**Background**

A survey company inspects power lines, pipelines and coasts far from any airfield. Multicopters land every half hour, and crewed aircraft cost too much. It needs an unmanned fixed-wing inspection aircraft that stays up for a working day and a night, sends live pictures and maps the ground below.

**Goals**

- Fly 20 hours at 90 km/h, and reach 160 km/h when needed.
- Carry a day and thermal camera that looks from 25° above the horizon to straight down, with a clear view ahead.
- Carry a 0.6 kg mapping camera looking down, held by its ISO 1222 tripod thread (1/4-20).
- Take up to 4 kg of further sensors.
- Keep flying if any one flight computer fails, and keep the equipment powered for an hour if charging stops.
- Use an ordinary level strip of 150 m, without launcher or net.
- Be rigged in the field with hand tools and without connecting any wires by hand.

**Constraints**

- Take-off mass: 25 kg at most, the threshold of the rules we operate under. Mass without fuel or further sensors, but with both cameras: 15.4 kg.
- Span: 4.6 m at most, to fit the shelter. No packed module longer than 2.2 m, to fit the van.
- Flight load: 3.8 g at 25 kg.
- Landings at 1 m/s sink, also with one side touching first.
- Cameras and equipment run on 7.4 V.
- Outdoor use in rain, sun and runway grit.
- Volume: 24 aircraft a year.
- Cost: at most €15,000 each to build, without cameras, and at most €12,000 of tooling in the first year.

The designer's answer:

**Twenty hours decide the layout**

I start with energy. At 25 kg and an assumed lift-to-drag ratio of 15, drag is 16 N. At 25 m/s and 65% propeller efficiency that takes 0.63 kW, or 12.6 kWh over 20 hours. Batteries at 0.2 kWh/kg would weigh 63 kg, so electric drive is out. I choose a 30 cc petrol two-stroke of 2.3 kW. An 80 W generator on its crankshaft keeps a 7.4 V, 14 Ah pack full.

The nose must be clear for the camera, which rules out a tractor propeller. A pusher behind the pod forces the tail onto booms. One boom would have to pass over or under the disc, so I use two, 288 mm either side of the centre. The 483 mm propeller then clears each 28 mm boom by about 33 mm. Each boom carries its own canted tail panel with two ruddervators. A tail joined across the booms would add a joint to line up in the field.

Long flights want a narrow wing. I take 4.1 m of span and about 0.85 m² of area, an aspect ratio near 20. With the same area on 3 m, induced drag at cruise nearly doubles, from about 3 N to 6 N. Using the full 4.6 m would make each wing panel about 2.23 m long with this centre section, too long for the van.

Fuel is the largest changing mass, so the 8.4 litre tank sits round the wing tube, which passes through a tunnel in it. I estimate that the centre of mass moves only from 86 to 96 mm ahead of the main axle when the tank is filled.

**What the cost aim costs in weight**

Carbon and glass laminates would be the light choice. At 24 a year, their moulds and lay-up hours are what the €15,000 and €12,000 limits can least bear. I therefore form the shells and skins from polycarbonate sheet and print the small fairings in ASA. Laser-cut birch plywood frames, 7075-T6 tubes and bought carbon booms carry the loads. Polycarbonate dislikes petrol, so the pod shells are painted on both sides, and the hot cowl is PPSU.

The wing skins are only 0.5 mm thick. Routed foam cores, slotted to save weight, hold them up. A skin over a 12 mm slot buckles at about 3.6 × 2,350 MPa × (0.5/12)² = 15 MPa. At 3.8 g I estimate 10 MPa in it near the joint, but about 14 MPa just past the joiner's end, where the inner spar works alone. That is too close: the slots there must be narrower.

**Four joints**

The pod, two wings and two booms come apart. Each wing's 22 mm joiner slides into the centre tube, two 8 mm dowels set the incidence, and two M3 screws lock it. At the joint the joiner works alone. At 3.8 g the lift is 932 N. About 364 N of it acts outboard of each joint, centred 0.75 m out, which gives 273 N m. The joiner's section modulus is 740 mm³, so the stress is about 370 MPa, against roughly 460 MPa yield. I leave out the relief from the wing's own weight. A 28 mm sleeve doubles the centre tube where it crosses the pod.

Each boom plugs into a socket at the wing root's trailing edge. A 6 mm key stops it turning, and a sprung stud holds it in. An aluminium rib carries the socket's load to the two wing tubes, so the printed fairing round it doesn't have to. Plugs in the wing and boom joints close as the parts go home.

**Moving surfaces**

A flat 10 mm servo fits inside the thin wing. Its 1.1 N m stall torque, through a 7.5 mm arm and a 13.3 mm horn, gives about 1.9 N m peak at the hinge and 1.1 N m continuously. Full flap at 90 km/h needs about 0.6 × 380 Pa × 0.052 m² × 0.063 m = 0.75 N m. At 160 km/h it would need 2.4 N m, so full flap is forbidden at speed. An aileron at 160 km/h needs about 0.65 N m.

The camera drum weighs about 0.4 kg. Even 10 mm out of balance it asks 0.04 N m of a 0.06 N m gimbal motor. The camera's leads pass through the hollow pivot on the other side.

**Landing on one side first**

I take 420 N on one main wheel, 1.7 times the aircraft's weight. The 6 mm aluminium leg is 88 mm wide where it begins to bend down, 271 mm inboard of the wheel. Its stress is 420 × 271 / 528 mm³ = 216 MPa. The gear plate's rails are 120 mm apart, so the loaded one takes 420 × 400 / 120 = 1,400 N. That averages 700 N at each gear frame, with more on the rear one, which stands almost over the axle. The propeller clears the ground by 154 mm with the aircraft level. When it rotates, the ventral fins touch first, at about 17°.

The nose wheel trails its steering axis by 26 mm and carries about 11% of the weight. For landing I take 300 N up and 75 N aft. That puts about 690 N on the lower 6900 bearing, within its 1,270 N static rating. The sprung steel leg sees at most about 650 MPa, through its upper fork screw. A standard 3 N m servo steers it one to one.

**Power, leads and flight control**

Three autopilots in a sealed case on gel mounts feed a voter on the power board. I estimate a 50 W equipment load, so the 104 Wh pack lasts about two hours alone. Most leads run forward outside the side plates, through windows in the frames. Only the throttle rod, fuel hose and two leads pass the steel-faced firewall, each in a grommet.

**Building and servicing it**

The side plates and engine shelf go together first, then the firewall and engine. The tank slides in from the front before the gear frames and bulkhead close round it. Deck, nose and avionics follow, then the shells, wing tubes, main gear and wing roots. Hatches reach the avionics, receiver, filler and payload, and each cowl half comes off with the propeller on. The tank can't come out again; I accept that to keep the frames whole.

**How it stands against the brief**

- **20 hours at 90 km/h:** to be tested. A full tank holds 6.2 kg. With no further sensors, the engine must average about 480 g/kWh while it gives 0.64 kW, equipment included. Carburetted two-strokes of this size usually burn more at part load, so I expect to need fuel injection or a larger tank.
- **160 km/h:** missed by estimate. Propeller pitch times 8,500 rpm gives 181 km/h without slip, but drag of 13 × (160/90)² + 1 = 42 N takes 2.9 kW. With the generator's load that is already 3 kW, so it needs an engine of about 3.3 kW, which costs weight and fuel. Whether that fits under the cowl and still flies the 20 hours must be checked.
- **15.4 kg without fuel:** missed. I estimate 17.3 kg, the price of avoiding laminates. Pod shells and large printed parts must become laminates, at a cost still to be worked out; the shells in glass, as carbon would screen the aerials inside. Whether that saves 1.9 kg, and what the other changes add, has to be weighed.
- **25 kg at take-off:** met only by planning the load. 7.7 kg remains for everything else; a full tank leaves 1.5 kg, or about 1 kg of sensors with their tail ballast.
- **4 kg of further sensors:** missed together with endurance. They need about 1.84 kg of tail ballast, too close to the 1.85 kg that the bays hold until both are weighed, and leave 1.9 kg of fuel, under a third of a tank. They also need a mount of their own. Legs and tank fill the pod near the centre of mass, so it must hang from the gear plate outside the belly; its drag and its wake on the engine's air scoop are still to be checked. There it would save the ballast and leave 3.7 kg of fuel, or 5.6 kg once the aircraft is down to 15.4 kg. Is that enough for the buyer?
- **Span and modules:** met, at 4.10 m of 4.6 m, and 1.98 m of 2.2 m for a wing with its joiner.
- **Camera view:** met, from 32° up to straight down, with nothing ahead of it. Looking straight down, the thermal camera sees only about 20° aft before the nose cap's lip cuts in. The live pictures' range isn't shown: a link budget must be worked out for the buyer's routes.
- **Mapping camera:** met, on a 1/4-20 screw and a locating pin over a belly window.
- **3.8 g and 1 m/s landings:** to be tested, with the narrower core slots. Of the metal parts the joiner has the thinnest margin and would yield at about 1.25 times the flight load; the landing loads are my estimates for 1 m/s.
- **150 m strip:** missed by estimate. With a lift coefficient of 1.7 it stalls near 60 km/h at full mass, and it has no brakes. If it touches down 15% faster with 100 m left, stopping takes 46 N, and free wheels and drag give perhaps 15 N: the main wheels need brakes, and hubs with room for them. Taking off in 100 m needs the same 46 N on top of drag, about 60 N of mean thrust; whether the propeller gives that must be measured.
- **One flight computer lost:** met, as two of the three autopilots remain to outvote it. The voter and its supply remain single. A fault in either could drop the aircraft on someone: a second voter and supply must work one aileron and one ruddervator in each tail panel. Flight and landing on either half have to be tested with the other half stuck, and also without the engine, whose ignition the first voter holds on.
- **One hour without charging, on 7.4 V:** met by estimate, at two hours. The radio and satellite receiver take 5 V from a converter on the same pack.
- **Rigging:** met, with two screws for each wing and a sprung latch for each boom.
- **Rain, sun and grit:** to be tested. Hatches lie on foam, and wheel and steering bearings are sealed. The nose frame keeps water entering round the camera drum from the belly drain, so the nose cap needs a drain hole of its own. Each main leg leaves the pod through a gap of up to about 12 mm, which would let in rain and grit, so foam closes it above and below the leg. The gear cover's front and rear edges still need taping over. With these gaps closed, petrol leaking from the main or header tank would collect in the belly beside live leads: it needs a drain hole behind the tank stop, each gear frame and the bulkhead. The camera drum's bearing is open and lies where the rain comes in; it needs seals too.
- **Cost:** not costed; building and tooling must be priced against €15,000 and €12,000 before release. Laser-cut plywood and plain tubes serve it. The laminates' moulds and lay-up, which I had avoided for its sake, now count against it, as do the other changes.

I haven't put these changes into the model below yet. The second voter and supply, brakes, engine, laminates, sensor mount, core slots, drains, gear cover tape and the drum bearing's seals hold up its release.

design.py (build123d, millimetres) builds the pieces and their assembly, and ends with product, the parts list, where each made piece names the folder of its shop programs. Its other words: bodies: what moves as one, the first standing still; joins: how the copies of a body hold; joints: a tree, each at 0 in the pose drawn; loops: pins that close a linkage; rolls: how it runs on the floor; cables: drawn only; order: each copy with the way it comes from, and how far; show: about six seconds of the product at work; along: threaded on before the wire is fixed; yearly: how many are made in a year; spec: the ratings, loads, sizes and flows of such a product; drives: what moves each axis; tools: tool points with their payload; balances: it walks, flies, swims or balances. Part 1 of 5:

FILE: design.py
"""S-410 fixed-wing inspection drone: x forward, y to the left wing, origin on the floor under the main axle."""
import functools
import math
from collections import defaultdict, namedtuple

from build123d import *


BOND, SEAM_GAP = 0.15, 0.16  # epoxy lines: on a face, and between two formed halves
PLY = 4  # frames

# Pod
SEAM_Z = 385  # where the two shells meet
POD_WALL = 1.5
POD_DRAFT = 0.035
# x, half width, belly, top, fullness above, fullness below, shoulder height, half width of the spine over the engine
POD = [(-350, 69, 323, 492, 2.0, 2.0, 460, 45), (-190, 97, 295, 514, 2.3, 2.3, 492, 68), (0, 116, 274, 530, 2.6, 2.6, 521, 90),
       (200, 124, 262, 543, 2.8, 2.7, 543, 98), (400, 124, 261, 545, 2.8, 2.7, 545, 98), (600, 115, 270, 529, 2.7, 2.6, 529, 90),
       (780, 98, 286, 507, 2.5, 2.5, 507, 75), (930, 76, 305, 483, 2.3, 2.3, 483, 60), (1010, 69, 316, 466, 2.1, 2.1, 466, 55),
       (1075, 66, 319, 451, 2.0, 2.0, 451, 50)]
POD_STEP = 57
COWL_END, COWL_SEAM, NOSE_SEAM = -338, -231, 937
NOSE_X, NOSE_R = POD[-1][:2]
HATCH_GAP, HATCH_R = 0.7, 6
# Left halves of the openings, seen from above
MAIN_HATCH = [(404, 34), (390, 84), (402, 104), (434, 136), (790, 104), (848, 68), (866, 24)]
MAIN_SILL = ((418, 467), (826, 433))  # x, z of the main hatch's lower edge
SILL_END_Z = 434  # the sill runs out level
MID_HATCH = [(234, 22), (211, 70), (222, 94), (355, 94), (366, 68), (388, 20)]
AFT_HATCH = [(-162, 47), (-12, 49)]
AFT_PANEL = (-77, 90, 62)  # x, length and width of the panel line on the filler hatch
BELLY_HATCH = [(408, 97), (600, 94), (775, 80), (792, 58)]
GEAR_BAY = [(11, 94), (109, 94)]
CAMERA_PORT, PORT_GLASS, PORT_Z = (600, 64), (66, 2), 278  # x, diameter; its pane
# Each hatch lies on foam tape on a ledge, which is bonded under the shell
LEDGE_FLANGE, LEDGE_LAND, LEDGE_T, LEDGE_JOINT_X = 7, 6, 1.9, 640  # the main ledge is in two lengths
SEAL, SEAL_T, SEAL_SQUEEZE = (1, 5), 1, 0.25  # from the edge of the opening
HATCH_SCREW_IN, HATCH_BOSS, HATCH_INSERT = 9, (7, 7), 3
# x and y of the screws on the left and in the middle
HATCH_SCREWS = {"Main hatch": [(MAIN_HATCH[0][0] + HATCH_SCREW_IN, 0), (580, 105.6), (720, 95), (MAIN_HATCH[-1][0] - HATCH_SCREW_IN, 0)],
                "Mid hatch": [(MID_HATCH[0][0] + HATCH_SCREW_IN, 0), (290, 87), (MID_HATCH[-1][0] - HATCH_SCREW_IN, 0)],
                "Filler hatch": [(AFT_HATCH[0][0] + HATCH_SCREW_IN, 0), (AFT_HATCH[-1][0] - HATCH_SCREW_IN, 0)],
                "Belly hatch": [(BELLY_HATCH[0][0] + HATCH_SCREW_IN, 0), (470, 89), (600, 87), (730, 77), (BELLY_HATCH[-1][0] - HATCH_SCREW_IN, 0)],
                "Upper cowl": [(COWL_SEAM - 7, 44), (COWL_SEAM - 7, 85)],
                "Lower cowl": [(COWL_SEAM - 7, 60), (COWL_SEAM - 7, 86)]}
LATCH_X, LATCH_Z, LATCH_PITCH, LATCH_H = 439, 455, 18, 15
LATCH_IN, LATCH_OUT, LATCH_BOSS = 106, 120, 7
LATCH_SCREWS_X = (LATCH_X - LATCH_PITCH / 2, LATCH_X + LATCH_PITCH / 2)
SWITCHES_AT = [(376, -14), (376, 14)]  # ignition and master switch under the belly
DRAIN_D, DRAIN_AHEAD = 6, 5  # rain that comes in round the camera drum leaves ahead of the bulkhead, below the switches
OUTLETS_AT, OUTLET_L = [(-180, -70), (-196, -68)], 16  # the tank's vent and the filler's drain end clear of the skin and of the scoop
GROMMET, LEAD_GROMMET = (8, 5, 12, 1.8), (6, 3, 9, 1.5)  # hole, bore, outside, flange
STATIC_X, STATIC_ANGLE, STATIC_HOLE, STATIC_L = 690, 12, 1.5, 10  # a static port in each flank, under the seam

# Frames: x of the rear face
SHIELD_X, SHIELD_T = -214, 0.3
FIREWALL_X, FIREWALL_T, GEAR_FRAME_T = SHIELD_X + SHIELD_T, 6, 6
TANK_STOP_X, GEAR_FRAMES_X, BULKHEAD_X, FRONT_FRAME_X = -108, (-4, 138), 352, 811
NOSE_FRAME_T = 6
NOSE_FRAME_X = NOSE_SEAM - NOSE_FRAME_T
SIDE_Y, SIDE_Z, SIDE_TAB = 75, (345, 435), (368, 408)
TAB, SLOT_PLAY = 24, 0.2
DECK_Z = SEAM_Z + PLY / 2
DECK_TAB_Y = 62
KEEL_X, KEEL_T, KEEL_Z = 296, 3, (323, 352)  # rear end; lower edge at the bulkhead and at the front frame
ROOF_Z, ROOF_HALF = 479.5, 34  # shelf of the satellite receiver
CONDUIT = {TANK_STOP_X: (91, 392), GEAR_FRAMES_X[0]: (95, 376), GEAR_FRAMES_X[1]: (99, 376), BULKHEAD_X: (99, 410)}  # y, z

# Fuel tank, 8.4 litres; foam pads hold it on all sides and take up its 1% of scatter and swelling
TANK_GAP, TANK_PAD, RAIL_Y, RAIL_Z = 3.5, (40, 20, 5), 26, 318
TANK_X, TANK_HALF = (TANK_STOP_X + PLY + TANK_GAP, BULKHEAD_X - TANK_GAP), SIDE_Y - TANK_GAP
TANK_Z = (RAIL_Z + TANK_GAP, ROOF_Z - PLY - TANK_GAP)
PICKUP, PICKUPS_X = (14, 20), (-72, 312)
PICKUP_LOOP = (90, 50)  # length and width of the loop in which the rear pickup's hose turns back
TANK_WALL, TANK_R, TANK_DRAFT, TANK_TUNNEL = 2, 24, 1.5, 34
FILLER_X, FILLER_D, FILLER_H, FILLER_BORE, SCUPPER_D = -54, 44, 12, 25, 66

# Aerofoil, in parts of the chord; the underside is flat behind FLAT
CAMBER, THICKNESS, UNDERSIDE, FLAT, HINGE = 0.029, 0.142, 0.243, 0.4, 0.72
TRAILING = 1.6  # thickness of the trailing edge
SKIN, RIB = 0.5, 3
CORE_SLOT, CORE_WEB = 12, 3.5
CORE_NOSE, CORE_GAP = 3, 0.5  # it stands back from the leading edge, and from what it ends at
LEAD_X, LEAD_GROOVE, BAY_ROOF = 59, 6, 13.6  # way of the servo leads, from the hinge line; height of a wing servo's pocket
Panel = namedtuple("Panel", "root tip root_edge tip_edge root_chord tip_chord bond")  # bond: the epoxy line on its ribs

# Wing
WING_Z, JOINT_Y = 398, 320
WING = Panel(JOINT_Y, 1900, 163, 192, 245, 175, 0.1)
ROOT_CAP, SPIGOT = 8, 12
SPAR_X, SPAR_Z = 122, 5.5
# Outside diameter, wall, from y, to y
CENTRE_TUBE = (25, 1.6, -JOINT_Y, JOINT_Y)
CENTRE_SLEEVE = (28, 1.3, -170, 170)  # doubles it where the side plates bear on it
JOINER = (22, 3, 70, 570)
INNER_SPAR = (25, 1.4, JOINT_Y + 0.5, 720)
MIDDLE_SPAR = (22, 1.9, 640, 1260)
OUTER_SPAR = (18, 1, 1180, 1760)
STUB_TUBE = (12, 1, SIDE_Y, 306)
JOINER_PLAY, JOINER_LEAD, DOWEL_PLAY = 0.08, (0.4, 3), 0.14  # the ground joiner bears in the reamed centre tube before the dowels do
WING_RIBS = [size[3] + BOND + RIB / 2 for size in (INNER_SPAR, MIDDLE_SPAR)]  # each against the end of a tube
STUB_TUBE_X, HARNESS_X, HARNESS_D = 14, 52, 18
FLAP, AILERON = (JOINT_Y + ROOT_CAP + 1.5, 1150), (1152, WING.tip - 1.5)
FLAP_HORN_Y, AILERON_HORN_Y = 886, 1541
DOWELS_X, DOWEL_D, DOWEL_L = (92, -8), 8, 28
LOCK_SCREWS = (20, 12)  # lengths of the two M3 screws that lock a wing
LOCK_TIP, ROOT_HOLES_X = 3, (28, 76)
PLUG = (23, 9, 12)  # six-pin wing connector
STUB_RIB_T, STUB_RIB_END = 10, -30
# y, leading edge, trailing edge, thickness against the wing's; it runs out flush with the joint rib
STUB = [(78, 232, -146, 1.5), (104, 214, -128, 1.42), (122, 198, -111, 1.33), (140, 186, -99, 1.22), (165, 177, -91, 1.12),
        (200, 171, -86, 1.05), (255, 166, -84, 1.01), (288, 164, -83, 1),
        *[(y, WING.root_edge, WING.root_edge - WING.root_chord, 1) for y in (JOINT_Y - STUB_RIB_T, JOINT_Y)]]
PRINT_WALL, STUB_WALL = 1.6, 1.6
STUB_FLANGE = (8, 2)  # width and thickness of the rim that is bonded to the pod
PITOT_D, PITOT_L, PITOT_SHANK, PITOT_BORE, PITOT_WINDOW = 6, 54, 4, 2, (144, 13)
PITOT_ELBOW = (9, 10, 3)  # legs and bend of the tube that takes the hose
AIR_BARB, AIR_HOSE_ON = 2.4, 4  # barb for the 2 mm air hose, and how far the hose goes on
WINGLET_FLAT, WINGLET_R, WINGLET_CANT, WINGLET_HOLLOW = 45, 80, 76, 175
# Way along the winglet, leading edge, trailing edge
WINGLET = [(0, 192, 17), (25, 194, 17), (50, 195, 18), (70, 193, 18), (92, 180, 17), (114, 158, 15), (135, 138, 10), (158, 118, 4),
           (182, 100, -4), (205, 84, -12), (230, 68, -20), (250, 54, -27), (260, 40, -30), (266, 16, -32)]

# Booms and tail
BOOM_Y, BOOM_Z, BOOM_D, BOOM_BORE = 288, 420, 28, 26
SOCKET_MOUTH, SOCKET_COLLAR, SOCKET_L = -120, 15, 112
BOOM_LAND, BOOM_NOSE = (20, 46), (12, 98)  # diameter and reach of the two seats
BOOM_COLLAR, BOOM_SPIGOT, BOOM_CABLE = 40, 50, 8
BOOM_FRONT, BOOM_END = SOCKET_MOUTH - BOOM_COLLAR, -900
BLISTER = [(-105, 439, 19), (-66, 437, 18), (-8, 432, 14), (35, 426, 9), (75, 416, 4)]  # x, top, half width
LATCH_TURN, STUD_D, STUD_X, LEAF_SCREWS_X, LEAF_T = 45, 5, 8, (-26, -34), 0.8
STUD_L, STUD_THREAD, STUD_NECK, STUD_HOLE = 2.5, 6, (2.3, 0.9), STUD_D + 0.2
LEAF_SEAT = BOOM_D / 2 - 0.4  # lower than the socket's collar, so that the leaf presses on that
KEY, KEY_L, KEY_X, KEY_DEPTH = 6, 14, 8, 3.5  # DIN 6885 A; takes the tail's 26 N m at 110 MPa
KEY_SLOT, KEY_SEAT = KEY + 0.02, KEY - 0.02
BOOM_PIN, BOOM_NOTCH = (3, 5), (3.05, 4)  # a notch in each end of the tube clocks it, on a pin in front and a lug behind
EYE_L, EYE_R, BOOM_RIB_T = 32, 10, 5  # the boom rib's eye round the socket's nose, and its web
SOCKET_FLAT = (EYE_R - BOOM_RIB_T - 0.05, 4)  # from the axis, and length: it lies on the web and clocks the socket
BOOM_RIB_TOP = [(-8, 26), (20, 17.8), (70, 22), (100, 21.5), (124, 19.2), (137, 14)]  # x, height over the chord line
JACK, JACK_BORE = (4.4, 16), 7  # pin of the boom's connector, and the way of its lead
TAIL_DIHEDRAL, TAIL_AXIS = 39, 4.5
TAIL = Panel(116, 590, -886, -1088, 213, 103, 0.18)
STRAKE = (0, -686, -1077, 0.42)  # span, leading edge, trailing edge, thickness against the panel's
TAIL_TIP = [(590, -1088, -1191), (604, -1095, -1194), (614, -1107, -1196), (621, -1135, -1197)]
SLEEVE = [(-700, 15.5), (-930, 15.5), (-1010, 12.5), (-1078, 5.5)]  # x, radius
BALLAST_AT, BALLAST_BAY, BALLAST_LEDGE = (-965, 65), (70, 86), 3  # in the outer face of the strake
TAIL_SPAR, TAIL_SPAR_AT = (10, 1, 24, 475), 0.17
RUDDERVATORS = ((TAIL.root + 2.5, 341), (344, TAIL.tip - 2.5))
TAIL_HORN_Y, TAIL_HORN_PITCH = 288, 108
FIN_CANT, FIN_T = 13, 6
FIN = [(-828, 0), (-906, 62), (-950, 74), (-1030, 80), (-1100, 82), (-1076, 0)]  # x, depth under the boom's axis

# Servo bays, from the hinge line and the flat skin
SERVO = (30, 10, 35)
SERVO_AXIS, SERVO_NECK, SERVO_LUG, SERVO_LUG_PITCH = 7, 4, 2.5, 35
SERVO_X, SERVO_Z, ARM_R, FLAP_LEAN = 46, 6.5, 7.5, 30
SERVO_MID = SERVO_NECK + SERVO[2] / 2
SERVO_SOCKET = (10, 4.5, 3)  # keyed, three pins
BAY_X = SERVO_X + SERVO_AXIS - SERVO[0] / 2
BAY_HALF, COVER_T, COVER_W, MOUNT_TOP = 27, 0.6, 43, 3.4
HORN_PIN, HORN_T, HORN_FOOT, HORN_L, HORN_SLOT = (3, 13), 2, 5.5, 12, 2.5
PIN_D, CLEVIS_L, CLEVIS_SLOT, CLEVIS_LEAF, ROD_L = 2, 16, 9, 0.7, 22
PIN_HOLE = PIN_D + 0.03
LINK_L = SERVO_X - HORN_PIN[0]
HINGE_GAP, HINGE_STRIP = 0.5, (20, 0.3)
REAR_SPAR_X, ROD_SLOT = 8, 8
FAIRING = (38, 9.5, 6)  # length, radius, height

# Landing gear
WHEEL_D, TYRE_W, HUB_D, HUB_W, RIM = 104, 34, 46, 26, 3
HUB_RIM_W, HUB_BEAD, HUB_WELL, HUB_BORE = 2, 6, 24, 12.5
TRACK, AXLE_D, WHEEL_SPACER = 680, 6, 5
AXLE_HEAD, AXLE_SLOT, AXLE_END, AXLE_HOLE = 3, 1.5, 9, AXLE_D + 0.1
WHEEL_BEARING = (6, 15, 5)  # 696-2RS
THIN_BEARING = (10, 19, 5)  # 6800
STEER_BEARING = (10, 22, 6)  # 6900; 700 N in a landing, of its 1270
TIGHT = 0.01  # of an outer ring in aluminium, N7
LEG_T, LEG_R, LEG_SLOPE, LEG_TOP, LEG_IN = 6, 36, 43, 298, 8
LEG_ROOT, LEG_TIP = (16, 104), (-13, 15)
LEG_BOLTS = [(x, y) for x in (32, 88) for y in (20, 52)]
GEAR_PLATE_T, GEAR_BEAM, GEAR_TAB, GEAR_TAB_Y, GEAR_COVER_SCREWS = 8, 26, 16, 60, (26, 94)
STEER_X, COLLAR_Z, COLLAR_D, COLLAR_H = 877, 275, 22, 22
NOSE_LEG_W, NOSE_LEG_T, NOSE_LEG_DROP, NOSE_LEG_RAKE, NOSE_LEG_BOLT = 20, 5, 13, 56, 6
FORK_T, FORK_PRONG, FORK_SHOULDER, FORK_L, FORK_BOLTS = 10, 6, 150, 184, (160, 175)
NOSE_PLATE_Z, NOSE_PLATE_T = 344, 6
HOUSING_Z, HOUSING_H, HOUSING_D, HOUSING_FLANGE, HOUSING_PCD = 304, 50, 26, 54, 44
STEER_ARM_Z, STEER_ARM_R, STEER_FLATS = 359, 16, 7
BIG_SERVO, BIG_SERVO_EARS = (40.4, 20, 26.7, 10), [(x, y) for x in (-34.85, 14.65) for y in (-5, 5)]  # standard servo bay

# Camera head
DRUM_HALF, DRUM_WALL, DRUM_GAP = 29.5, 3, 1.5  # the gap to the cheeks, and under the nose cap's lip
DRUM_R = NOSE_R - POD_WALL - DRUM_GAP
LOOK_UP = 12  # both cameras look the same way
PANES = [(58, 0, 46), (35, 39, 24)]  # way from the axis, drop, diameter
PANE_T, LID_SCREWS, LID_PCD = 2, (70, 180, 265), 98
CORE_SCREWS = [(-28, 10), (-28, -10), (24, 0)]
YOKE_HALF, YOKE_T, YOKE_W, YOKE_BOLTS = 46, 3, 36, [(31, -10), (31, 10), (12, 0)]
TILT_MOTOR_D, TILT_PCD, PIVOT_BORE, PIVOT_FLANGE = 35, 20, 7, 4
CAP_SCREWS = [(y, SEAM_Z + z) for y, z in ((-52, 60), (52, 60), (-63, -28), (63, -28))]

# Engine
ENGINE_Z, BUFFER, ENGINE_PLATE_T = 396, 15, 4
ENGINE_X = SHIELD_X - BUFFER - ENGINE_PLATE_T
BUFFERS = [(y, z) for y in (-42, 42) for z in (-38, 38)]
ENGINE_BOLTS = [(y, z) for y in (-31, 31) for z in (-23, 23)]
CYLINDER_X, EXHAUST_Z, FLANGE_X = -36, 44, -111  # from the engine's mounting face
SNUBBER_Y, SNUBBER_D, SNUBBER_PLAY = 42, 7, 1.5  # two headed posts limit the engine's shake, and keep it if the rubber tears
INTAKE_X, INTAKE_Y, CARB_Y, CARB_BOLT = -18, 29, 48, 15
THROTTLE_X, THROTTLE_Y, THROTTLE_ROD_L = -36, 64, 120
SHELF_X, SHELF_Z = -166, ENGINE_Z - 12
# y, z: throttle rod, fuel hose, generator's lead, ignition's lead. Nothing else passes the firewall
FIREWALL_GROMMETS = [(THROTTLE_Y, ENGINE_Z + 6.6), (62, 422), (62, 378), (-52, 340)]
# The scoop rams the cowl, whose end wall lets the air out behind the cylinder only: at 90 km/h 50 g/s, 18 m/s in the fins, 0.9 kW
SCOOP = [(-233, 44, 279), (-262, 43, 286), (-298, 38, 316)]  # x, half width, underside
AIR_INLET, TAIL_PIPE_X, TAIL_PIPE_HOLE = [(-284, 26), (-245, 34)], -318, 24
COWL_WALL_X, COWL_WALL_T = COWL_END + 1, 2
BAFFLE_Y, BAFFLE_Z, BAFFLE_H, BAFFLE_T = 33, 459, 30, 0.8
# Propeller, 19 x 14 inch for 160 km/h, and spinner
PROP_D, PROP_PITCH, PROP_TURN, PROP_HUB, PROP_PCD, PROP_PILOT = 483, 356, 33, (44, 24), 29, 10
BACKPLATE_T, PROP_WASHER_T = 4, 4
SPINNER = [(6, 0), (19, 15), (31, 38), (41, 68), (47.4, 98), (49, 122)]  # inside: radius, way from the tip
SPINNER_T, BLADE_HOLE = 1, 36

# Equipment on the deck and the shelves: x, y
POWER_BOARD_AT, POWER_BOARD, BOARD_T, SPACER_H = (464, 0), (126, 98), 1.6, 5
SOCKETS = {"left wing": (-45, 43), "left tail": (-27, 43), "throttle": (-12, 43), "charger": (4, 42), "steering": (20, 43), "video": (33, 43), "camera": (47, 43),
           "right wing": (-45, -43), "right tail": (-27, -43), "ignition": (-12, -43), "radio": (4, -43), "tilt": (20, -43), "payload": (34, -43),
           "gauge": (-58, 28), "receiver": (-58, 14), "master": (-58, 2), "switch": (-58, -10), "header": (-58, -28), "battery": (4, 33),
           "autopilot 1": (58, -24), "autopilot 2": (58, 0), "autopilot 3": (58, 24)}  # on the power board
AUTOPILOT_SOCKET, AIRSPEED_PORT, SOCKET_H = (-26, 0), (20, 0), 6  # on an autopilot
AUTOPILOT, AUTOPILOT_PITCH, BOARD_INSET = (64, 46), 52, 4
TRAY_X, TRAY_T, TRAY_BOSS, TRAY_H, TRAY_WALL = 592, 1.25, 5.5, 24, 1.5
GEL_MOUNT = (10, 12)  # 1.8 N/mm each: the case's 0.19 kg swings at 31 Hz, well under the engine's 83 Hz and up
TRAY_BUFFERS = [(x, y) for x in (-44, 44) for y in (-66, 66)]
BATTERY_AT, BATTERY = (720, 0), (72, 76, 40)
CHARGER_AT, CHARGER = (464, 70), (64, 36, 22)
RADIO_AT, RADIO = (464, -70), (58, 34, 14)
VIDEO_AT, VIDEO = (704, 60), (60, 34, 14)
RECEIVER_AT, RECEIVER = (300, 0), (50, 50, 16)
IGNITION_Z, IGNITION = 327, (50, 30, 20)  # behind the firewall, away from the fuel
HEADER_AT, HEADER = (-135, -12), (36, 38, 60)  # under the filler hatch
UNIT_LUG, LUG_OUT = 2.5, 7
PAYLOAD_BOLTS = [(x, y) for x in (-22, 22) for y in (-32, 32)]
PAYLOAD_T, PAYLOAD_WALL, MAPPER = 3, 34, (62, 118, 46)
TRIPOD_DEPTH, TRIPOD_WASHER, TRIPOD_PIN = 5.5, 2, (5, 14)  # ISO 1222: the screw stands out 4.5; diameter and place of the locating pin

LOW = (Align.CENTER, Align.CENTER, Align.MIN)
HIGH = (Align.CENTER, Align.CENTER, Align.MAX)
UP, DOWN, FORE, AFT, LEFT, RIGHT = (Vector(v) for v in ((0, 0, 1), (0, 0, -1), (1, 0, 0), (-1, 0, 0), (0, 1, 0), (0, -1, 0)))


# ---------------------------------------------------------------- places and plain features

def sin(angle):
    return math.sin(math.radians(angle))


def cos(angle):
    return math.cos(math.radians(angle))


def frame(origin, z_dir, x_dir=None):
    return Location(Plane(origin=origin, x_dir=x_dir, z_dir=z_dir))


def facing(at, direction):
    return frame(at, direction, FORE if abs(direction.X) < 0.5 else UP)


def mirrored(place):
    """The same place on the other side, for a piece that is symmetric about its XZ plane or mirrored in it."""
    plane = Plane(place)
    return frame(*(Vector(v.X, -v.Y, v.Z) for v in (plane.origin, plane.z_dir, plane.x_dir)))


def point(place, *at):
    return (place * Pos(*at)).position


def way(place, *along):
    return point(place, *along) - place.position


def ring(count, diameter, first=0):
    return [(diameter / 2 * cos(first + 360 * k / count), diameter / 2 * sin(first + 360 * k / count)) for k in range(count)]


def rod(start, end, diameter):
    start, end = Vector(start), Vector(end)
    return Solid.make_cylinder(diameter / 2, (end - start).length, Plane(start, z_dir=end - start))


def block(x, y, z):
    x, y, z = sorted(x), sorted(y), sorted(z)
    return Solid.make_box(x[1] - x[0], y[1] - y[0], z[1] - z[0], Plane((x[0], y[0], z[0])))


def turned(profile):
    """The profile (radius, z) turned about z."""
    with BuildPart() as part:
        with BuildSketch(Plane.XZ):
            Polygon(*profile, align=None)
        revolve(axis=Axis.Z)
    return part.part


def sleeve(outside, bore, length):
    return turned([(bore / 2, 0), (outside / 2, 0), (outside / 2, length), (bore / 2, length)])


def other_hand(piece):
    with BuildPart() as part:
        add(piece)
        mirror(about=Plane.XZ, mode=Mode.REPLACE)
    return part.part


def strip_planes(start, thickness, runs):
    """The plane at the start of each run of a bent strip, and at its end. A run is a flat (length,) or a bend (angle, inside radius)."""
    planes = [start]
    for run in runs:
        here = planes[-1]
        if len(run) == 1:
            planes.append(here * Pos(run[0], 0, 0))
        else:
            centre = run[1] + thickness if run[0] > 0 else -run[1]
            planes.append(here * Pos(0, 0, centre) * Rot(0, -run[0], 0) * Pos(0, 0, -centre))
    return planes


def bent_strip(start, thickness, runs, widths):
    """A strip along x of start, bent toward its z; widths gives (from y, to y) at each plane."""
    with BuildPart() as part:
        for place, run, near, far in zip(strip_planes(start, thickness, runs), runs, widths, widths[1:]):
            if len(run) == 1:
                with BuildSketch(Plane(place)):
                    Polygon((0, near[0]), (run[0], far[0]), (run[0], far[1]), (0, near[1]), align=None)
                extrude(amount=thickness, dir=way(place, 0, 0, 1))
            else:
                with BuildSketch(Plane(place * frame((0, 0, 0), FORE, LEFT))):
                    Polygon((near[0], 0), (near[1], 0), (near[1], thickness), (near[0], thickness), align=None)
                centre = run[1] + thickness if run[0] > 0 else -run[1]
                revolve(axis=Axis(point(place, 0, 0, centre), way(place, 0, -math.copysign(1, run[0]), 0)), revolution_arc=abs(run[0]))
    return part.part


# ---------------------------------------------------------------- the pod's surface

@functools.cache
def pod_row(x):
    """The pod's sizes at x, on a fair curve through its rows, and on the nose ball beyond them."""
    if x > NOSE_X:
        r = math.sqrt(NOSE_R ** 2 - (x - NOSE_X) ** 2)
        return r, SEAM_Z - r, SEAM_Z + r, 2, 2, SEAM_Z + r, r / 2
    k = min(max(sum(x >= row[0] for row in POD) - 1, 0), len(POD) - 2)
    span = POD[k + 1][0] - POD[k][0]
    t = (x - POD[k][0]) / span

    def slope(i, column):
        (x0, a), (x1, b), (x2, c) = ((row[0], row[column]) for row in POD[min(max(i - 1, 0), len(POD) - 3):][:3])
        return (b - a) / (x1 - x0) + ((c - b) / (x2 - x1) - (b - a) / (x1 - x0)) / (x2 - x0) * (2 * POD[i][0] - x0 - x1)

    return [(1 + 2 * t) * (1 - t) ** 2 * POD[k][c] + t * (1 - t) ** 2 * span * slope(k, c) + t * t * (3 - 2 * t) * POD[k + 1][c]
            + t * t * (t - 1) * span * slope(k + 1, c) for c in range(1, len(POD[0]))]


def pod_skin(x, angle, side):
    """The outside at x, at an angle of 0 to 180 from the left seam, above (side 1) or below (-1)."""
    half, belly, top, above, below, shoulder, spine = pod_row(x)

    def reach(width, height, fullness):
        return (abs(cos(angle) / width) ** fullness + abs(sin(angle) / height) ** fullness) ** (-1 / fullness)

    if side < 0:
        r = reach(half, SEAM_Z - belly, below)
    else:
        rise = max(top - shoulder, 0)
        body, hump = reach(half, top - rise - SEAM_Z, above), reach(spine, top - SEAM_Z, above + rise / 35)
        r = (body + hump + math.hypot(body - hump, 0.2 * rise)) / 2
    draft = POD_DRAFT * min(max((NOSE_X - x) / (NOSE_X - NOSE_SEAM), 0), 1)
    return Vector(x, r * cos(angle) * (1 - draft * r * sin(angle) / half), SEAM_Z + side * r * sin(angle))


def pod_normal(x, angle, side):
    along = pod_skin(x + 0.5, angle, side) - pod_skin(x - 0.5, angle, side)
    across = pod_skin(x, min(angle + 0.5, 180), side) - pod_skin(x, max(angle - 0.5, 0), side)
    return along.cross(across).normalized() * -side


def pod_point(x, angle, side, depth=0):
    """As pod_skin, so deep under the outside."""
    side = 1 if angle in (0, 180) else side
    at = pod_skin(x, angle, side)
    if depth:
        n = pod_normal(x, angle, side)
        at -= Vector(0, n.Y, n.Z) * (depth / (n.Y ** 2 + n.Z ** 2))
    return Vector(x, at.Y, SEAM_Z) if angle in (0, 180) else at


@functools.cache
def pod_angle(x, y, side, depth=0):
    low, high = 0, 180
    for _ in range(20):
        angle = (low + high) / 2
        low, high = (angle, high) if pod_point(x, angle, side, depth).Y > y else (low, angle)
    return angle


def pod_at(x, y, side, depth=0):
    """The point of the pod over or under x, y."""
    return pod_point(x, pod_angle(x, y, side, depth), side, depth)


def pod_place(x, y, side):
    """On the outside, its z pointing out."""
    angle = pod_angle(x, y, side)
    normal = pod_normal(x, angle, side)
    return frame(pod_skin(x, angle, side), normal, normal.cross(FORE))


def pod_arch(x, side, depth, past=0):
    points = [pod_point(x, 4.5 * k, side, depth) for k in range(41)]
    for k in (0, -1):
        points[k] += Vector(0, math.copysign(POD_DRAFT * past, points[k].Y), -side * past)
    return Edge.make_spline(points, parameters=list(range(41)))


def pod_stations(start, end):
    stations = range(POD[0][0], NOSE_X + 1, POD_STEP)
    return [x for x in stations if start - 1.6 * POD_STEP < x < end + 1.6 * POD_STEP]


@functools.cache
def pod_half(side, depth, start, end, past=0):
    """The solid upper or lower half, reaching beyond start and end, and so far past the seam."""
    arches = [pod_arch(x, side, depth, past) for x in pod_stations(start, end)]
    return Solid.make_loft([Wire([arch, Edge.make_line(arch @ 1, arch @ 0)]) for arch in arches])


def pod_whole(stations):
    """The solid through stations (x, depth)."""
    return Solid.make_loft([Wire([pod_arch(x, 1, depth), pod_arch(x, -1, depth)]) for x, depth in stations])


@functools.cache
def pod_shell(side, start, end):
    with BuildPart() as part:
        add(pod_half(side, 0, start, end))
        add(block((start, min(end, NOSE_SEAM - BOND)), (-200, 200), (SEAM_Z + side * SEAM_GAP / 2, SEAM_Z + side * 200)), mode=Mode.INTERSECT)
        add(pod_half(side, POD_WALL, start, end, 1), mode=Mode.SUBTRACT)
    return part.part


def opening(half, gap=0):
    """The plan of an opening, or with a gap of what lies so far inside its edge."""
    with BuildSketch() as plan:
        Polygon(*[(x, -y) for x, y in half], *half[::-1], align=None)
        if gap > 0:
            offset(amount=-gap, kind=Kind.INTERSECTION)
        fillet(plan.vertices(), max(HATCH_R - max(gap, 0), 2))
        if gap < 0:
            offset(amount=-gap)
    return plan.face()


def prism(plan, side):
    return Solid.extrude(Pos(0, 0, SEAM_Z + side * 10) * plan, Vector(0, 0, side * 200))


def sill():
    """The plane of the main hatch's lower edge."""
    (x0, z0), (x1, z1) = MAIN_SILL
    return Plane((x0, 0, z0), (x1 - x0, 0, z1 - z0), (z0 - z1, 0, x1 - x0))


def frame_outline(x, thickness):
    """A frame's outline in y, z: the smaller of the pod's inside at its two faces."""
    with BuildSketch() as outline:
        with BuildLine():
            for side in (1, -1):
                faces = [[pod_point(at, 4.5 * k, side, POD_WALL + BOND) for at in (x, x + thickness)] for k in range(41)]
                Spline(*[(p.Y, p.Z) for p in (min(two, key=lambda p: math.hypot(p.Y, p.Z - SEAM_Z)) for two in faces)])
        make_face()
    return outline.face()


def pod_width(x, z):
    """Half the width inside the pod at that height, less the bond."""
    side, low, high = 1 if z > SEAM_Z else -1, 0, 90
    for _ in range(18):
        at = pod_point(x, angle := (low + high) / 2, side, POD_WALL + BOND)
        low, high = (angle, high) if abs(at.Z - SEAM_Z) < abs(z - SEAM_Z) else (low, angle)
    return at.Y


def hatch_screw_places(cover):
    return [pod_place(x, at, -1 if cover in ("Belly hatch", "Lower cowl") else 1) for x, y in HATCH_SCREWS[cover] for at in sorted({-y, y})]


# ---------------------------------------------------------------- aerofoils

def foil(u, side):
    """Height of the upper (1) or lower (-1) side over the chord line, at u of the chord."""
    if side > 0:
        half = 5 * THICKNESS * (0.2969 * math.sqrt(u) - 0.126 * u - 0.3516 * u ** 2 + 0.2843 * u ** 3 - 0.1015 * u ** 4)
        return half + CAMBER * (1 - ((u - FLAT) / (FLAT if u < FLAT else 1 - FLAT)) ** 2)
    bow = 1 / (8 * FLAT ** 1.5)
    rise = 1 / (2 * math.sqrt(FLAT)) + 2 * bow * FLAT
    line = -(math.sqrt(FLAT) + bow * FLAT ** 2 + (1 - FLAT) * rise)
    return -UNDERSIDE * (math.sqrt(u) + line * u + bow * u * u if u < FLAT else -(line + rise) * (1 - u))


def foil_point(edge, chord, u, side, depth=0, thick=1):
    """x, z on a section, so deep under its outside."""
    if u == 0:
        return Vector(edge - depth, 0, 0)
    if side > 0 and u > HINGE:
        start, end = foil_point(edge, chord, HINGE, 1, depth, thick), Vector(edge - chord, 0, TRAILING - depth)
        return start + (end - start) * ((u - HINGE) / (1 - HINGE))
    slope = (foil(u + 1e-5, side) - foil(u, side)) / 1e-5 * thick
    return Vector(edge - u * chord, 0, foil(u, side) * chord * thick) - Vector(slope, 0, 1).normalized() * (depth * side)


def foil_side(edge, chord, side, rear, depth=0, thick=1, seam=0):
    """The edges of one side, from the nose, or from the seam in it, to rear (in parts of the chord)."""
    curved = min(rear, HINGE) if side > 0 else FLAT
    points = [foil_point(edge, chord, curved * (k / 14) ** 2, side, depth, thick) for k in range(15)]
    points[0] += UP * (side * seam / 2)
    straight = [Edge.make_line(points[-1], foil_point(edge, chord, rear, side, depth, thick))] if rear > curved else []
    return [Edge.make_spline(points, parameters=list(range(15))), *straight]


def foil_wire(edge, chord, rear=1, depth=0, thick=1):
    upper, lower = (foil_side(edge, chord, side, rear, depth, thick) for side in (1, -1))
    return Wire([*upper, Edge.make_line(upper[-1] @ 1, lower[-1] @ 1), *lower[::-1]])


def station(panel, y):
    """Leading edge and chord at y."""
    f = (y - panel.root) / (panel.tip - panel.root)
    return panel.root_edge + f * (panel.tip_edge - panel.root_edge), panel.root_chord + f * (panel.tip_chord - panel.root_chord)


def panel_point(panel, y, u, side, depth=0):
    return foil_point(*station(panel, y), u, side, depth) + Vector(0, y, 0)


def ahead(panel, y, distance):
    """The part of the chord that lies so far ahead of the hinge line."""
    return HINGE - distance / station(panel, y)[1]


def panel_body(panel, start, end, rear=0, depth=0):
    """The solid section between two stations; with rear, only to so far ahead of the hinge line."""
    return Solid.make_loft([Pos(0, y, 0) * foil_wire(*station(panel, y), ahead(panel, y, rear) if rear else 1, depth) for y in (start, end)], True)


def hinge_place(panel, y):
    """On the hinge line at y: x forward along the flat underside, y along the hinge."""
    along = (panel_point(panel, panel.tip, HINGE, -1) - panel_point(panel, panel.root, HINGE, -1)).normalized()
    at = panel_point(panel, y, HINGE, -1)
    normal = (panel_point(panel, y, FLAT, -1) - at).cross(along).normalized()
    return frame(at, normal, along.cross(normal))


def tail_spar_point(y):
    return (panel_point(TAIL, y, TAIL_SPAR_AT, 1) + panel_point(TAIL, y, TAIL_SPAR_AT, -1)) / 2


WING_AT = Pos(0, 0, WING_Z)
TAIL_AT = Pos(0, -BOOM_Y, BOOM_Z) * Rot(180 - TAIL_DIHEDRAL, 0, 0) * Pos(0, 0, -TAIL_AXIS)  # the right tail; its flat side looks inward
WING_HORNS = [hinge_place(WING, y) for y in (FLAP_HORN_Y, AILERON_HORN_Y)]
TAIL_HORNS = [hinge_place(TAIL, TAIL_HORN_Y) * Pos(0, y, 0) for y in (0, TAIL_HORN_PITCH)]
WING_BAYS = [horn * Pos(BAY_X, -SERVO_MID, 0) for horn in WING_HORNS]
TAIL_BAY = TAIL_HORNS[0] * Pos(BAY_X, TAIL_HORN_PITCH / 2, 0)
TAIL_SERVOS = TAIL_HORN_PITCH / 2 - SERVO_MID


# ---------------------------------------------------------------- pod shells and covers

def make_upper_shell():
    with BuildPart() as part:
        add(pod_shell(1, COWL_SEAM, NOSE_SEAM))
        add(prism(opening(MAIN_HATCH), 1).split(sill()).split(Plane.XY.offset(SILL_END_Z)), mode=Mode.SUBTRACT)
        add([prism(opening(half), 1) for half in (MID_HATCH, AFT_HATCH)], mode=Mode.SUBTRACT)
        add([rod((x, -150, z), (x, 150, z), d) for x, z, d in upper_shell_holes()], mode=Mode.SUBTRACT)
    return part.part


def upper_shell_holes():
    """x, z and diameter of the holes through both flanks: wing tubes, harness, hatch latch."""
    z = WING_Z + SPAR_Z
    return [(SPAR_X, z, CENTRE_SLEEVE[0] + 0.5), (STUB_TUBE_X, z, STUB_TUBE[0] + 0.5), (HARNESS_X, z, HARNESS_D),
            *[(LATCH_X + s * LATCH_PITCH / 2, LATCH_Z, LATCH_BOSS + 0.5) for s in (-1, 1)]]


def switch_places():
    return [pod_place(x, y, -1) for x, y in SWITCHES_AT]


def outlet_places():
    return [pod_place(x, y, -1) for x, y in OUTLETS_AT]


def static_places():
    return [frame(pod_skin(STATIC_X, angle, -1), pod_normal(STATIC_X, angle, -1)) for angle in (STATIC_ANGLE, 180 - STATIC_ANGLE)]


def lower_shell_holes():
    drain = pod_place(BULKHEAD_X + PLY + DRAIN_AHEAD, 0, -1)
    holes = (switch_places(), 6.4), (outlet_places(), GROMMET[0]), (static_places(), STATIC_HOLE), ([drain], DRAIN_D)
    return [(place, d) for places, d in holes for place in places]


def make_lower_shell():
    with BuildPart() as part:
        add(pod_shell(-1, COWL_SEAM, NOSE_SEAM))
        add([prism(opening(half), -1) for half in (BELLY_HATCH, GEAR_BAY)], mode=Mode.SUBTRACT)
        add(rod((STEER_X, 0, COLLAR_Z), (STEER_X, 0, SEAM_Z), COLLAR_D + 4), mode=Mode.SUBTRACT)
        add([place * rod((0, 0, -5), (0, 0, 5), d) for place, d in lower_shell_holes()], mode=Mode.SUBTRACT)
    return part.part


HATCH_SINK = (2.2, 4)  # hole and countersink for DIN 965 M2


def countersinks(cover):
    hole, sink = HATCH_SINK
    cone = Solid.make_loft([Wire.make_circle(sink / 2 + z, Plane.XY.offset(z)) for z in (-1.1, -0.5, 0.5)])
    return [place * tool for place in hatch_screw_places(cover) for tool in (cone, rod((0, 0, -5), (0, 0, 1), hole))]


def hatch(half, side, cover=None):
    xs = [x for x, _ in half]
    with BuildPart() as part:
        add(pod_shell(side, min(xs) - 5, max(xs) + 5))
        add(prism(opening(half, HATCH_GAP), side), mode=Mode.INTERSECT)
        if cover:
            add(countersinks(cover), mode=Mode.SUBTRACT)
    return part.part


def make_main_hatch():
    with BuildPart() as part:
        add(hatch(MAIN_HATCH, 1, "Main hatch"))
        split(bisect_by=sill().offset(HATCH_GAP))
    return part.part


def make_mid_hatch():
    return hatch(MID_HATCH, 1, "Mid hatch")


def make_filler_hatch():
    x, length, width = AFT_PANEL
    with BuildPart() as line:
        with BuildSketch(Plane.XY.offset(SEAM_Z + 100)):
            with Locations((x, 0)):
                RectangleRounded(length + 1.5, width + 1.5, HATCH_R + 0.75)
                RectangleRounded(length - 1.5, width - 1.5, HATCH_R - 0.75, mode=Mode.SUBTRACT)
        extrude(amount=60)
        add(pod_half(1, 0.5, AFT_HATCH[0][0] - 5, AFT_HATCH[1][0] + 5), mode=Mode.SUBTRACT)
    with BuildPart() as part:
        add(hatch(AFT_HATCH, 1, "Filler hatch"))
        add(line.part, mode=Mode.SUBTRACT)
    return part.part


def make_belly_hatch():
    with BuildPart() as part:
        add(hatch(BELLY_HATCH, -1, "Belly hatch"))
        add(rod((CAMERA_PORT[0], 0, 0), (CAMERA_PORT[0], 0, SEAM_Z), CAMERA_PORT[1]), mode=Mode.SUBTRACT)
    return part.part


GEAR_COVER_HALF, GEAR_COVER_SEAT = 76, LEG_TOP - 14


def make_gear_cover():
    (start, _), (end, _) = GEAR_BAY
    with BuildPart() as part:
        add(hatch([(start, GEAR_COVER_HALF), (end, GEAR_COVER_HALF)], -1))
        for x in GEAR_COVER_SCREWS:
            add(rod((x, 0, pod_skin(x, 90, -1).Z + 0.8), (x, 0, LEG_TOP), 12))
            add(rod((x, 0, 0), (x, 0, GEAR_COVER_SEAT), 8), mode=Mode.SUBTRACT)
            add(rod((x, 0, 0), (x, 0, LEG_TOP), 4.5), mode=Mode.SUBTRACT)
    return part.part


HATCHES = {"Main hatch": (MAIN_HATCH, 1), "Mid hatch": (MID_HATCH, 1), "Filler hatch": (AFT_HATCH, 1), "Belly hatch": (BELLY_HATCH, -1)}
LEDGE_TOP, RING_TOP, BOSS_TOP = POD_WALL + 0.1, POD_WALL + 0.19, POD_WALL + 0.28
LAND_TOP = POD_WALL + SEAL_T - SEAL_SQUEEZE


@functools.cache
def inside_opening(cover, gap):
    """What lies more than gap inside the edge of a hatch's opening. Its sides lean in toward a line, so that they cut no feather edges in the flanks."""
    (half, side), line_z = HATCHES[cover], SEAM_Z + {"Filler hatch": 65, "Mid hatch": 20}.get(cover, 0)

    def spread(at):
        x, y = round(at.X, 4), round(at.Y, 4)
        under_sill = Vector(x, y, SEAM_Z).project_to_plane(sill()).Z - SEAM_Z - 12 if half is MAIN_HATCH else 0
        return x, y / max(abs(pod_at(x, abs(y), side, LEDGE_TOP).Z - line_z), under_sill)

    runs = [[spread(edge @ (k / 12)) for k in range(13)] for edge in opening(half, gap).edges()]
    near, far = ([Edge.make_spline([(x, lean * h, line_z + side * h) for x, lean in run], parameters=list(range(13))) for run in runs] for h in (20, 170))
    room = Solid(Shell([Face(Wire(near)), Face(Wire(far)), *map(Face.make_surface_from_curves, near, far)]))
    return room.split(sill().offset(gap)) if half is MAIN_HATCH else room


def under_skin(cover, depth):
    half, side = HATCHES[cover]
    return pod_half(side, depth, min(x for x, _ in half) - 5, max(x for x, _ in half) + 5)


def lining(cover, gaps, depths):
    """A band round an opening, between two ways from its edge and two depths under the outside."""
    with BuildPart() as part:
        add(inside_opening(cover, gaps[0]))
        add(inside_opening(cover, gaps[1]), mode=Mode.SUBTRACT)
        add(under_skin(cover, depths[0]), mode=Mode.INTERSECT)
        add(under_skin(cover, depths[1]), mode=Mode.SUBTRACT)
    return part.part


def with_bosses(band, cover):
    """Each boss takes an insert, and stops the cover when its seal is squeezed."""
    r, bore, height = HATCH_BOSS[0] / 2, HATCH_INSERT / 2, HATCH_BOSS[1]
    boss = turned([(0, 0), (r, 0), (r, -1), (r + 2, -1), (r + 2, -3), (r, -3), (r, -height), (0, -height)])
    hole = turned([(0, 2), (r - 0.5, 2), (r - 0.5, 0), (bore, 0), (bore, 1 - height), (0, 1 - height)])
    with BuildPart() as part:
        add(band)
        with Locations(*[place * Pos(0, 0, -BOSS_TOP) for place in hatch_screw_places(cover)]):
            add(boss)
            add(hole, mode=Mode.SUBTRACT)
    return part.part


@functools.cache
def ledge(cover):
    with BuildPart() as band:
        add(lining(cover, (-LEDGE_FLANGE, LEDGE_LAND), (LEDGE_TOP, LEDGE_TOP + LEDGE_T)))
        add(inside_opening(cover, 0) - under_skin(cover, LAND_TOP), mode=Mode.SUBTRACT)
    return with_bosses(band.part, cover)


def main_ledge(start, end):
    with BuildPart() as part:
        add(ledge("Main hatch"))
        add(block((start, end), (-200, 200), (0, 600)), mode=Mode.INTERSECT)
        add([rod((x, -150, LATCH_Z), (x, 150, LATCH_Z), LATCH_BOSS + 1) for x in LATCH_SCREWS_X], mode=Mode.SUBTRACT)
    return part.part


def make_main_ledge_rear():
    return main_ledge(0, LEDGE_JOINT_X - 0.1)


def make_main_ledge_front():
    return main_ledge(LEDGE_JOINT_X + 0.1, NOSE_SEAM)


def make_mid_ledge():
    return ledge("Mid hatch")


def make_filler_ledge():
    return ledge("Filler hatch")


def make_belly_ledge():
    return ledge("Belly hatch")


def seal(cover):
    """As it is before the hatch squeezes it."""
    return lining(cover, SEAL, (LAND_TOP - SEAL_T, LAND_TOP - 0.03))


def cowl_ledge(side, cover):
    start, end = COWL_SEAM - 12, COWL_SEAM + LEDGE_FLANGE
    with BuildPart() as band:
        add(pod_half(side, LEDGE_TOP, start, end))
        add(block((start, end), (-200, 200), (SEAM_Z + side * 0.3, SEAM_Z + side * 200)), mode=Mode.INTERSECT)
        add(pod_half(side, LEDGE_TOP + LEDGE_T, start, end, 1), mode=Mode.SUBTRACT)
    return with_bosses(band.part, cover)


def make_upper_cowl_ledge():
    return cowl_ledge(1, "Upper cowl")


def make_lower_cowl_ledge():
    return cowl_ledge(-1, "Lower cowl")


def make_port_ring():
    (x, d), (glass, thickness) = CAMERA_PORT, PORT_GLASS
    with BuildPart() as part:
        with Locations((x, 0, PORT_Z)):
            add(turned([(d / 2 - 1, -12), (d / 2 + 5, -12), (d / 2 + 5, 0), (glass / 2 + 0.15, 0), (glass / 2 + 0.15, -thickness), (d / 2 - 1, -thickness)]))
        add(pod_half(-1, RING_TOP, x, x), mode=Mode.INTERSECT)
    return part.part


def make_latch_plate_left():
    with BuildPart() as part:
        with BuildSketch(Plane.XZ.offset(-LATCH_OUT)):
            with Locations((LATCH_X, LATCH_Z)):
                SlotCenterToCenter(LATCH_PITCH, LATCH_H)
        extrude(amount=LATCH_OUT - LATCH_IN)
        chamfer(part.faces().sort_by(Axis.Y)[-1].edges(), 0.6)
        add(pod_half(1, -0.1, LATCH_X, LATCH_X), mode=Mode.SUBTRACT)
        for x in LATCH_SCREWS_X:
            add(rod((x, LATCH_IN, LATCH_Z), (x, LATCH_OUT - 0.5, LATCH_Z), LATCH_BOSS))
            add(rod((x, 0, LATCH_Z), (x, LATCH_OUT, LATCH_Z), 3.4), mode=Mode.SUBTRACT)
    return part.part


def make_latch_plate_right():
    return other_hand(make_latch_plate_left())


def make_latch_tab_left():  # hangs from the main hatch
    with BuildPart() as part:
        with BuildSketch(Plane.YZ.offset(LATCH_X - LATCH_PITCH + 2)):
            Polygon((LATCH_IN, LATCH_Z - 7), (LATCH_IN, LATCH_Z + 44), (LATCH_IN - 13, LATCH_Z + 44), (LATCH_IN - 13, LATCH_Z + 40),
                    (LATCH_IN - 8, LATCH_Z + 24), (LATCH_IN - 8, LATCH_Z - 7), align=None)
        extrude(amount=2 * LATCH_PITCH - 4)
        add(pod_half(1, POD_WALL + BOND, LATCH_X, LATCH_X), mode=Mode.INTERSECT)
        for x in LATCH_SCREWS_X:
            add(rod((x, 0, LATCH_Z), (x, LATCH_IN, LATCH_Z), 4), mode=Mode.SUBTRACT)
    return part.part


def make_latch_tab_right():
    return other_hand(make_latch_tab_left())


def cowl(side, cover):
    with BuildPart() as part:
        add(pod_shell(side, COWL_END, COWL_SEAM - 0.3))
        add(countersinks(cover), mode=Mode.SUBTRACT)
    return part.part


def make_upper_cowl():
    return cowl(1, "Upper cowl")


def make_lower_cowl():
    with BuildPart() as part:
        add(cowl(-1, "Lower cowl"))
        add(prism(opening(AIR_INLET), -1), mode=Mode.SUBTRACT)
        add(rod((TAIL_PIPE_X, 0, 0), (TAIL_PIPE_X, 0, SEAM_Z), TAIL_PIPE_HOLE), mode=Mode.SUBTRACT)
    return part.part


def cowl_wall(side):
    with BuildPart() as part:
        with BuildSketch(Plane.YZ.offset(COWL_WALL_X)):
            add(frame_outline(COWL_WALL_X, COWL_WALL_T))
            with Locations((0, SEAM_Z + side * 100.2)):
                Rectangle(200, 200, mode=Mode.INTERSECT)
            with Locations((0, ENGINE_Z - (side > 0) * 10)):  # clear of the drive flange
                SlotCenterToCenter(20, 46, rotation=90, mode=Mode.SUBTRACT) if side > 0 else Circle(23, mode=Mode.SUBTRACT)
            with Locations((0, BAFFLE_Z - 7)):
                RectangleRounded(2 * BAFFLE_Y - 4, 50, 14, mode=Mode.SUBTRACT)
        extrude(amount=COWL_WALL_T)
    return part.part


def make_upper_cowl_wall():
    return cowl_wall(1)


def make_lower_cowl_wall():
    return cowl_wall(-1)


def scoop_body(wall):
    with BuildPart() as part:
        for x, half, low in SCOOP:
            with BuildSketch(Plane.YZ.offset(x + wall)):
                with Locations((0, SEAM_Z)):
                    RectangleRounded(2 * (half - wall), 2 * (SEAM_Z - low - wall), 16 - wall)
        loft()
    return part.part

def make_air_scoop():  # under the cowl
    (front, wide, _), (rear, narrow, _) = SCOOP[0], SCOOP[-1]
    with BuildPart() as part:
        add(prism(opening([(rear - 4, narrow + 6), (front, wide + 6)]), -1))
        add(pod_half(-1, -PRINT_WALL, rear, front), mode=Mode.INTERSECT)
        add(scoop_body(0).split(Plane.XY.offset(SEAM_Z - 20), keep=Keep.BOTTOM))
        add(scoop_body(PRINT_WALL), mode=Mode.SUBTRACT)
        add(pod_half(-1, -0.1, rear, front), mode=Mode.SUBTRACT)
    return part.part


def make_nose_cap():
    ball = [NOSE_X + NOSE_R * sin(angle) for angle in (12, 24, 36, 47, 57, 66)]
    stations = [NOSE_SEAM + (NOSE_X - NOSE_SEAM) * k / 7 for k in range(8)]
    half = DRUM_HALF + DRUM_GAP
    with BuildPart() as part:
        add(pod_whole([(x, 0) for x in stations + ball]))
        room = pod_whole([(x, POD_WALL) for x in [NOSE_SEAM - 1] + stations[1:] + ball])
        add(room, mode=Mode.SUBTRACT)
        with BuildSketch(Plane.XZ.offset(-half)):  # the drum looks out between the cheeks
            with Locations((NOSE_X, SEAM_Z)):
                Polygon((6, 90), (6, 0), (-20, 0), (-54, -40), (-56, -90), (90, -90), (90, 90), align=None)
        extrude(amount=2 * half, dir=RIGHT, mode=Mode.SUBTRACT)
        with Locations(HEAD_AT):
            add(ball_slice(-half, half, DRUM_R + DRUM_GAP), mode=Mode.SUBTRACT)
        for y, z in CAP_SCREWS:
            out = Vector(0, y, z - SEAM_Z).normalized()
            boss = Solid.make_loft([Wire.make_circle(r, Plane(Vector(NOSE_SEAM + x, y, z) + out * shift, LEFT, FORE))
                                    for x, r, shift in ((0, 7, 2.5), (12, 7, 2.5), (24, 1, 4.5))], True)
            add(boss & pod_whole([(x, POD_WALL / 2) for x in (NOSE_SEAM - 1, *stations[1:3])]))
            add(rod((NOSE_SEAM, y, z), (NOSE_SEAM + 10, y, z), 2.3), mode=Mode.SUBTRACT)
    return part.part


# ---------------------------------------------------------------- wing roots

def stub_body(depth, rear, rows=len(STUB)):
    return Solid.make_loft([Pos(0, y, WING_Z) * foil_wire(edge, edge - end, rear, depth, thick) for y, edge, end, thick in STUB[:rows]])


EYE_X = (SOCKET_MOUTH + SOCKET_L - SOCKET_FLAT[1] - EYE_L, SOCKET_MOUTH + SOCKET_L - SOCKET_FLAT[1])
HARNESS_WINDOW = (26, 12)


def boom_rib_blank(grow=0):
    """About the boom's centre plane and the chord line, reaching down through the underside."""
    top = BOOM_Z - WING_Z + EYE_R
    with BuildPart() as part:
        with BuildSketch(Plane.XZ):
            Polygon((EYE_X[0], -20), (EYE_X[0], top), (EYE_X[1], top), (EYE_X[1], BOOM_RIB_TOP[0][1]), *BOOM_RIB_TOP, (BOOM_RIB_TOP[-1][0], -20), align=None)
            if grow:
                offset(amount=grow, kind=Kind.INTERSECTION)
            else:
                with BuildSketch(Plane.XY, mode=Mode.INTERSECT):
                    add(Plane.XZ.to_local_coords(Face(foil_wire(WING.root_edge, WING.root_chord))))
                    Rectangle(400, 50, align=(Align.CENTER, Align.MIN))
        extrude(amount=EYE_R + grow, both=True)
    return part.part


def boom_rib_body(grow=0):
    r, z = EYE_R + grow, BOOM_Z - WING_Z
    with BuildPart() as part:
        add(boom_rib_blank(grow))
        add(block((EYE_X[1] + grow, 200), (-20, EYE_R - BOOM_RIB_T - grow), (-30, 50)), mode=Mode.SUBTRACT)
        with BuildSketch(Plane.YZ.offset(EYE_X[1] - grow)):
            with Locations((0, z)):
                Rectangle(4 * r, 2 * r, align=(Align.CENTER, Align.MIN))
                Circle(r, mode=Mode.SUBTRACT)
        extrude(amount=-EYE_L - 1, mode=Mode.SUBTRACT)
    return part.part


def boom_rib_holes():
    with BuildSketch() as holes:
        for x, size in ((SPAR_X, CENTRE_TUBE), (STUB_TUBE_X, STUB_TUBE)):
            with Locations((x, SPAR_Z)):
                Circle(size[0] / 2 + 0.1)
        with Locations((HARNESS_X - 6, SPAR_Z), (HARNESS_X + 32, SPAR_Z)):
            SlotOverall(HARNESS_WINDOW[0] + 8, HARNESS_WINDOW[1] + 2)
    return holes.sketch


def make_boom_rib_left():
    """Carries the tail's 83 N m from the socket to the stub tube and the centre tube, at 170 MPa."""
    z = BOOM_Z - WING_Z
    with BuildPart() as part:
        add(boom_rib_body())
        add(rod((EYE_X[0], 0, z), (EYE_X[1], 0, z), 2 * socket_outside()[-1][0] + 0.1), mode=Mode.SUBTRACT)
        extrude(Plane.XZ * boom_rib_holes(), amount=EYE_R, both=True, mode=Mode.SUBTRACT)
    return part.part


def make_boom_rib_right():
    return other_hand(make_boom_rib_left())


@functools.cache
def make_root_fairing_left():
    z, rib_y, web_y = WING_Z + SPAR_Z, JOINT_Y - STUB_RIB_T, BOOM_Y + EYE_R - BOOM_RIB_T
    stations = pod_stations(STUB[0][2], STUB[0][1])
    with BuildPart() as rim:
        add(pod_whole([(x, -STUB_FLANGE[1]) for x in stations]))
        add(stub_body(STUB_FLANGE[0], 0.68, 5), mode=Mode.SUBTRACT)
    with BuildPart() as room:
        add(stub_body(STUB_WALL, 0.92))
        add(rim.part, mode=Mode.SUBTRACT)
        add(block((-200, 300), (rib_y - 2, 400), (0, 600)), mode=Mode.SUBTRACT)
        add(block((-200, STUB_TUBE_X), (BOOM_Y - 13, JOINT_Y), (0, 600)), mode=Mode.SUBTRACT)  # solid under the boom socket
        add(block((-200, BOOM_RIB_TOP[-1][0]), (web_y - STUB_WALL, web_y + BOOM_RIB_T + STUB_WALL), (0, 600)), mode=Mode.SUBTRACT)  # walls of the boom rib's slot
        for x, d in ((SPAR_X, CENTRE_TUBE[0]), (STUB_TUBE_X, STUB_TUBE[0])):
            add(block((x - d / 2 - 2, x + d / 2 + 2), (rib_y - 30, 400), (0, 600)), mode=Mode.SUBTRACT)
    with BuildPart() as part:
        add(stub_body(0, 1))
        for x, top, half in BLISTER:
            with BuildSketch(Plane.YZ.offset(x + BOND)):
                with Locations((BOOM_Y, (top + WING_Z + 0.6) / 2)):
                    Ellipse(half, (top - WING_Z - 0.6) / 2)
        loft()
        add(room.part, mode=Mode.SUBTRACT)
        add(block((STUB_RIB_END - BOND, 200), (rib_y, 400), (0, 600)), mode=Mode.SUBTRACT)
        add(pod_whole([(x, -0.1) for x in stations]), mode=Mode.SUBTRACT)
        add(rod((SPAR_X, 0, z), (SPAR_X, CENTRE_SLEEVE[3] + 2, z), CENTRE_SLEEVE[0] + 1), mode=Mode.SUBTRACT)
        add(rod((SPAR_X, 200, z), (SPAR_X, JOINT_Y, z), CENTRE_TUBE[0] + 0.3), mode=Mode.SUBTRACT)
        add(rod((STUB_TUBE_X, 200, z), (STUB_TUBE_X, STUB_TUBE[3] + 0.5, z), STUB_TUBE[0] + 0.3), mode=Mode.SUBTRACT)
        with Locations((HARNESS_X, BOOM_Y, z)):
            Box(HARNESS_WINDOW[0], JOINT_Y - BOOM_Y, HARNESS_WINDOW[1], align=(Align.CENTER, Align.MIN, Align.CENTER), mode=Mode.SUBTRACT)
        add(rod((PITOT_WINDOW[0], rib_y - 35, WING_Z + 2), (PITOT_WINDOW[0], JOINT_Y, WING_Z + 2), PITOT_WINDOW[1]), mode=Mode.SUBTRACT)
        with Locations(SOCKET_AT):
            add(turned([(0, SOCKET_COLLAR - 1), *[(r + BOND, h + BOND) for r, h in socket_outside()], (0, SOCKET_L + BOND)]), mode=Mode.SUBTRACT)
        with Locations((0, BOOM_Y, WING_Z)):
            add(boom_rib_body(BOND), mode=Mode.SUBTRACT)
        lead = point(SOCKET_AT, 0, 0, SOCKET_L - 2)
        add(rod(lead, lead + Vector(44, -2, -11), JACK_BORE), mode=Mode.SUBTRACT)  # way of the tail's cable
    return part.part


def make_root_fairing_right():
    return other_hand(make_root_fairing_left())


def lock_seat(k):
    """Height of a wing lock screw's head over the chord line."""
    return SPAR_Z - LOCK_TIP + LOCK_SCREWS[k]
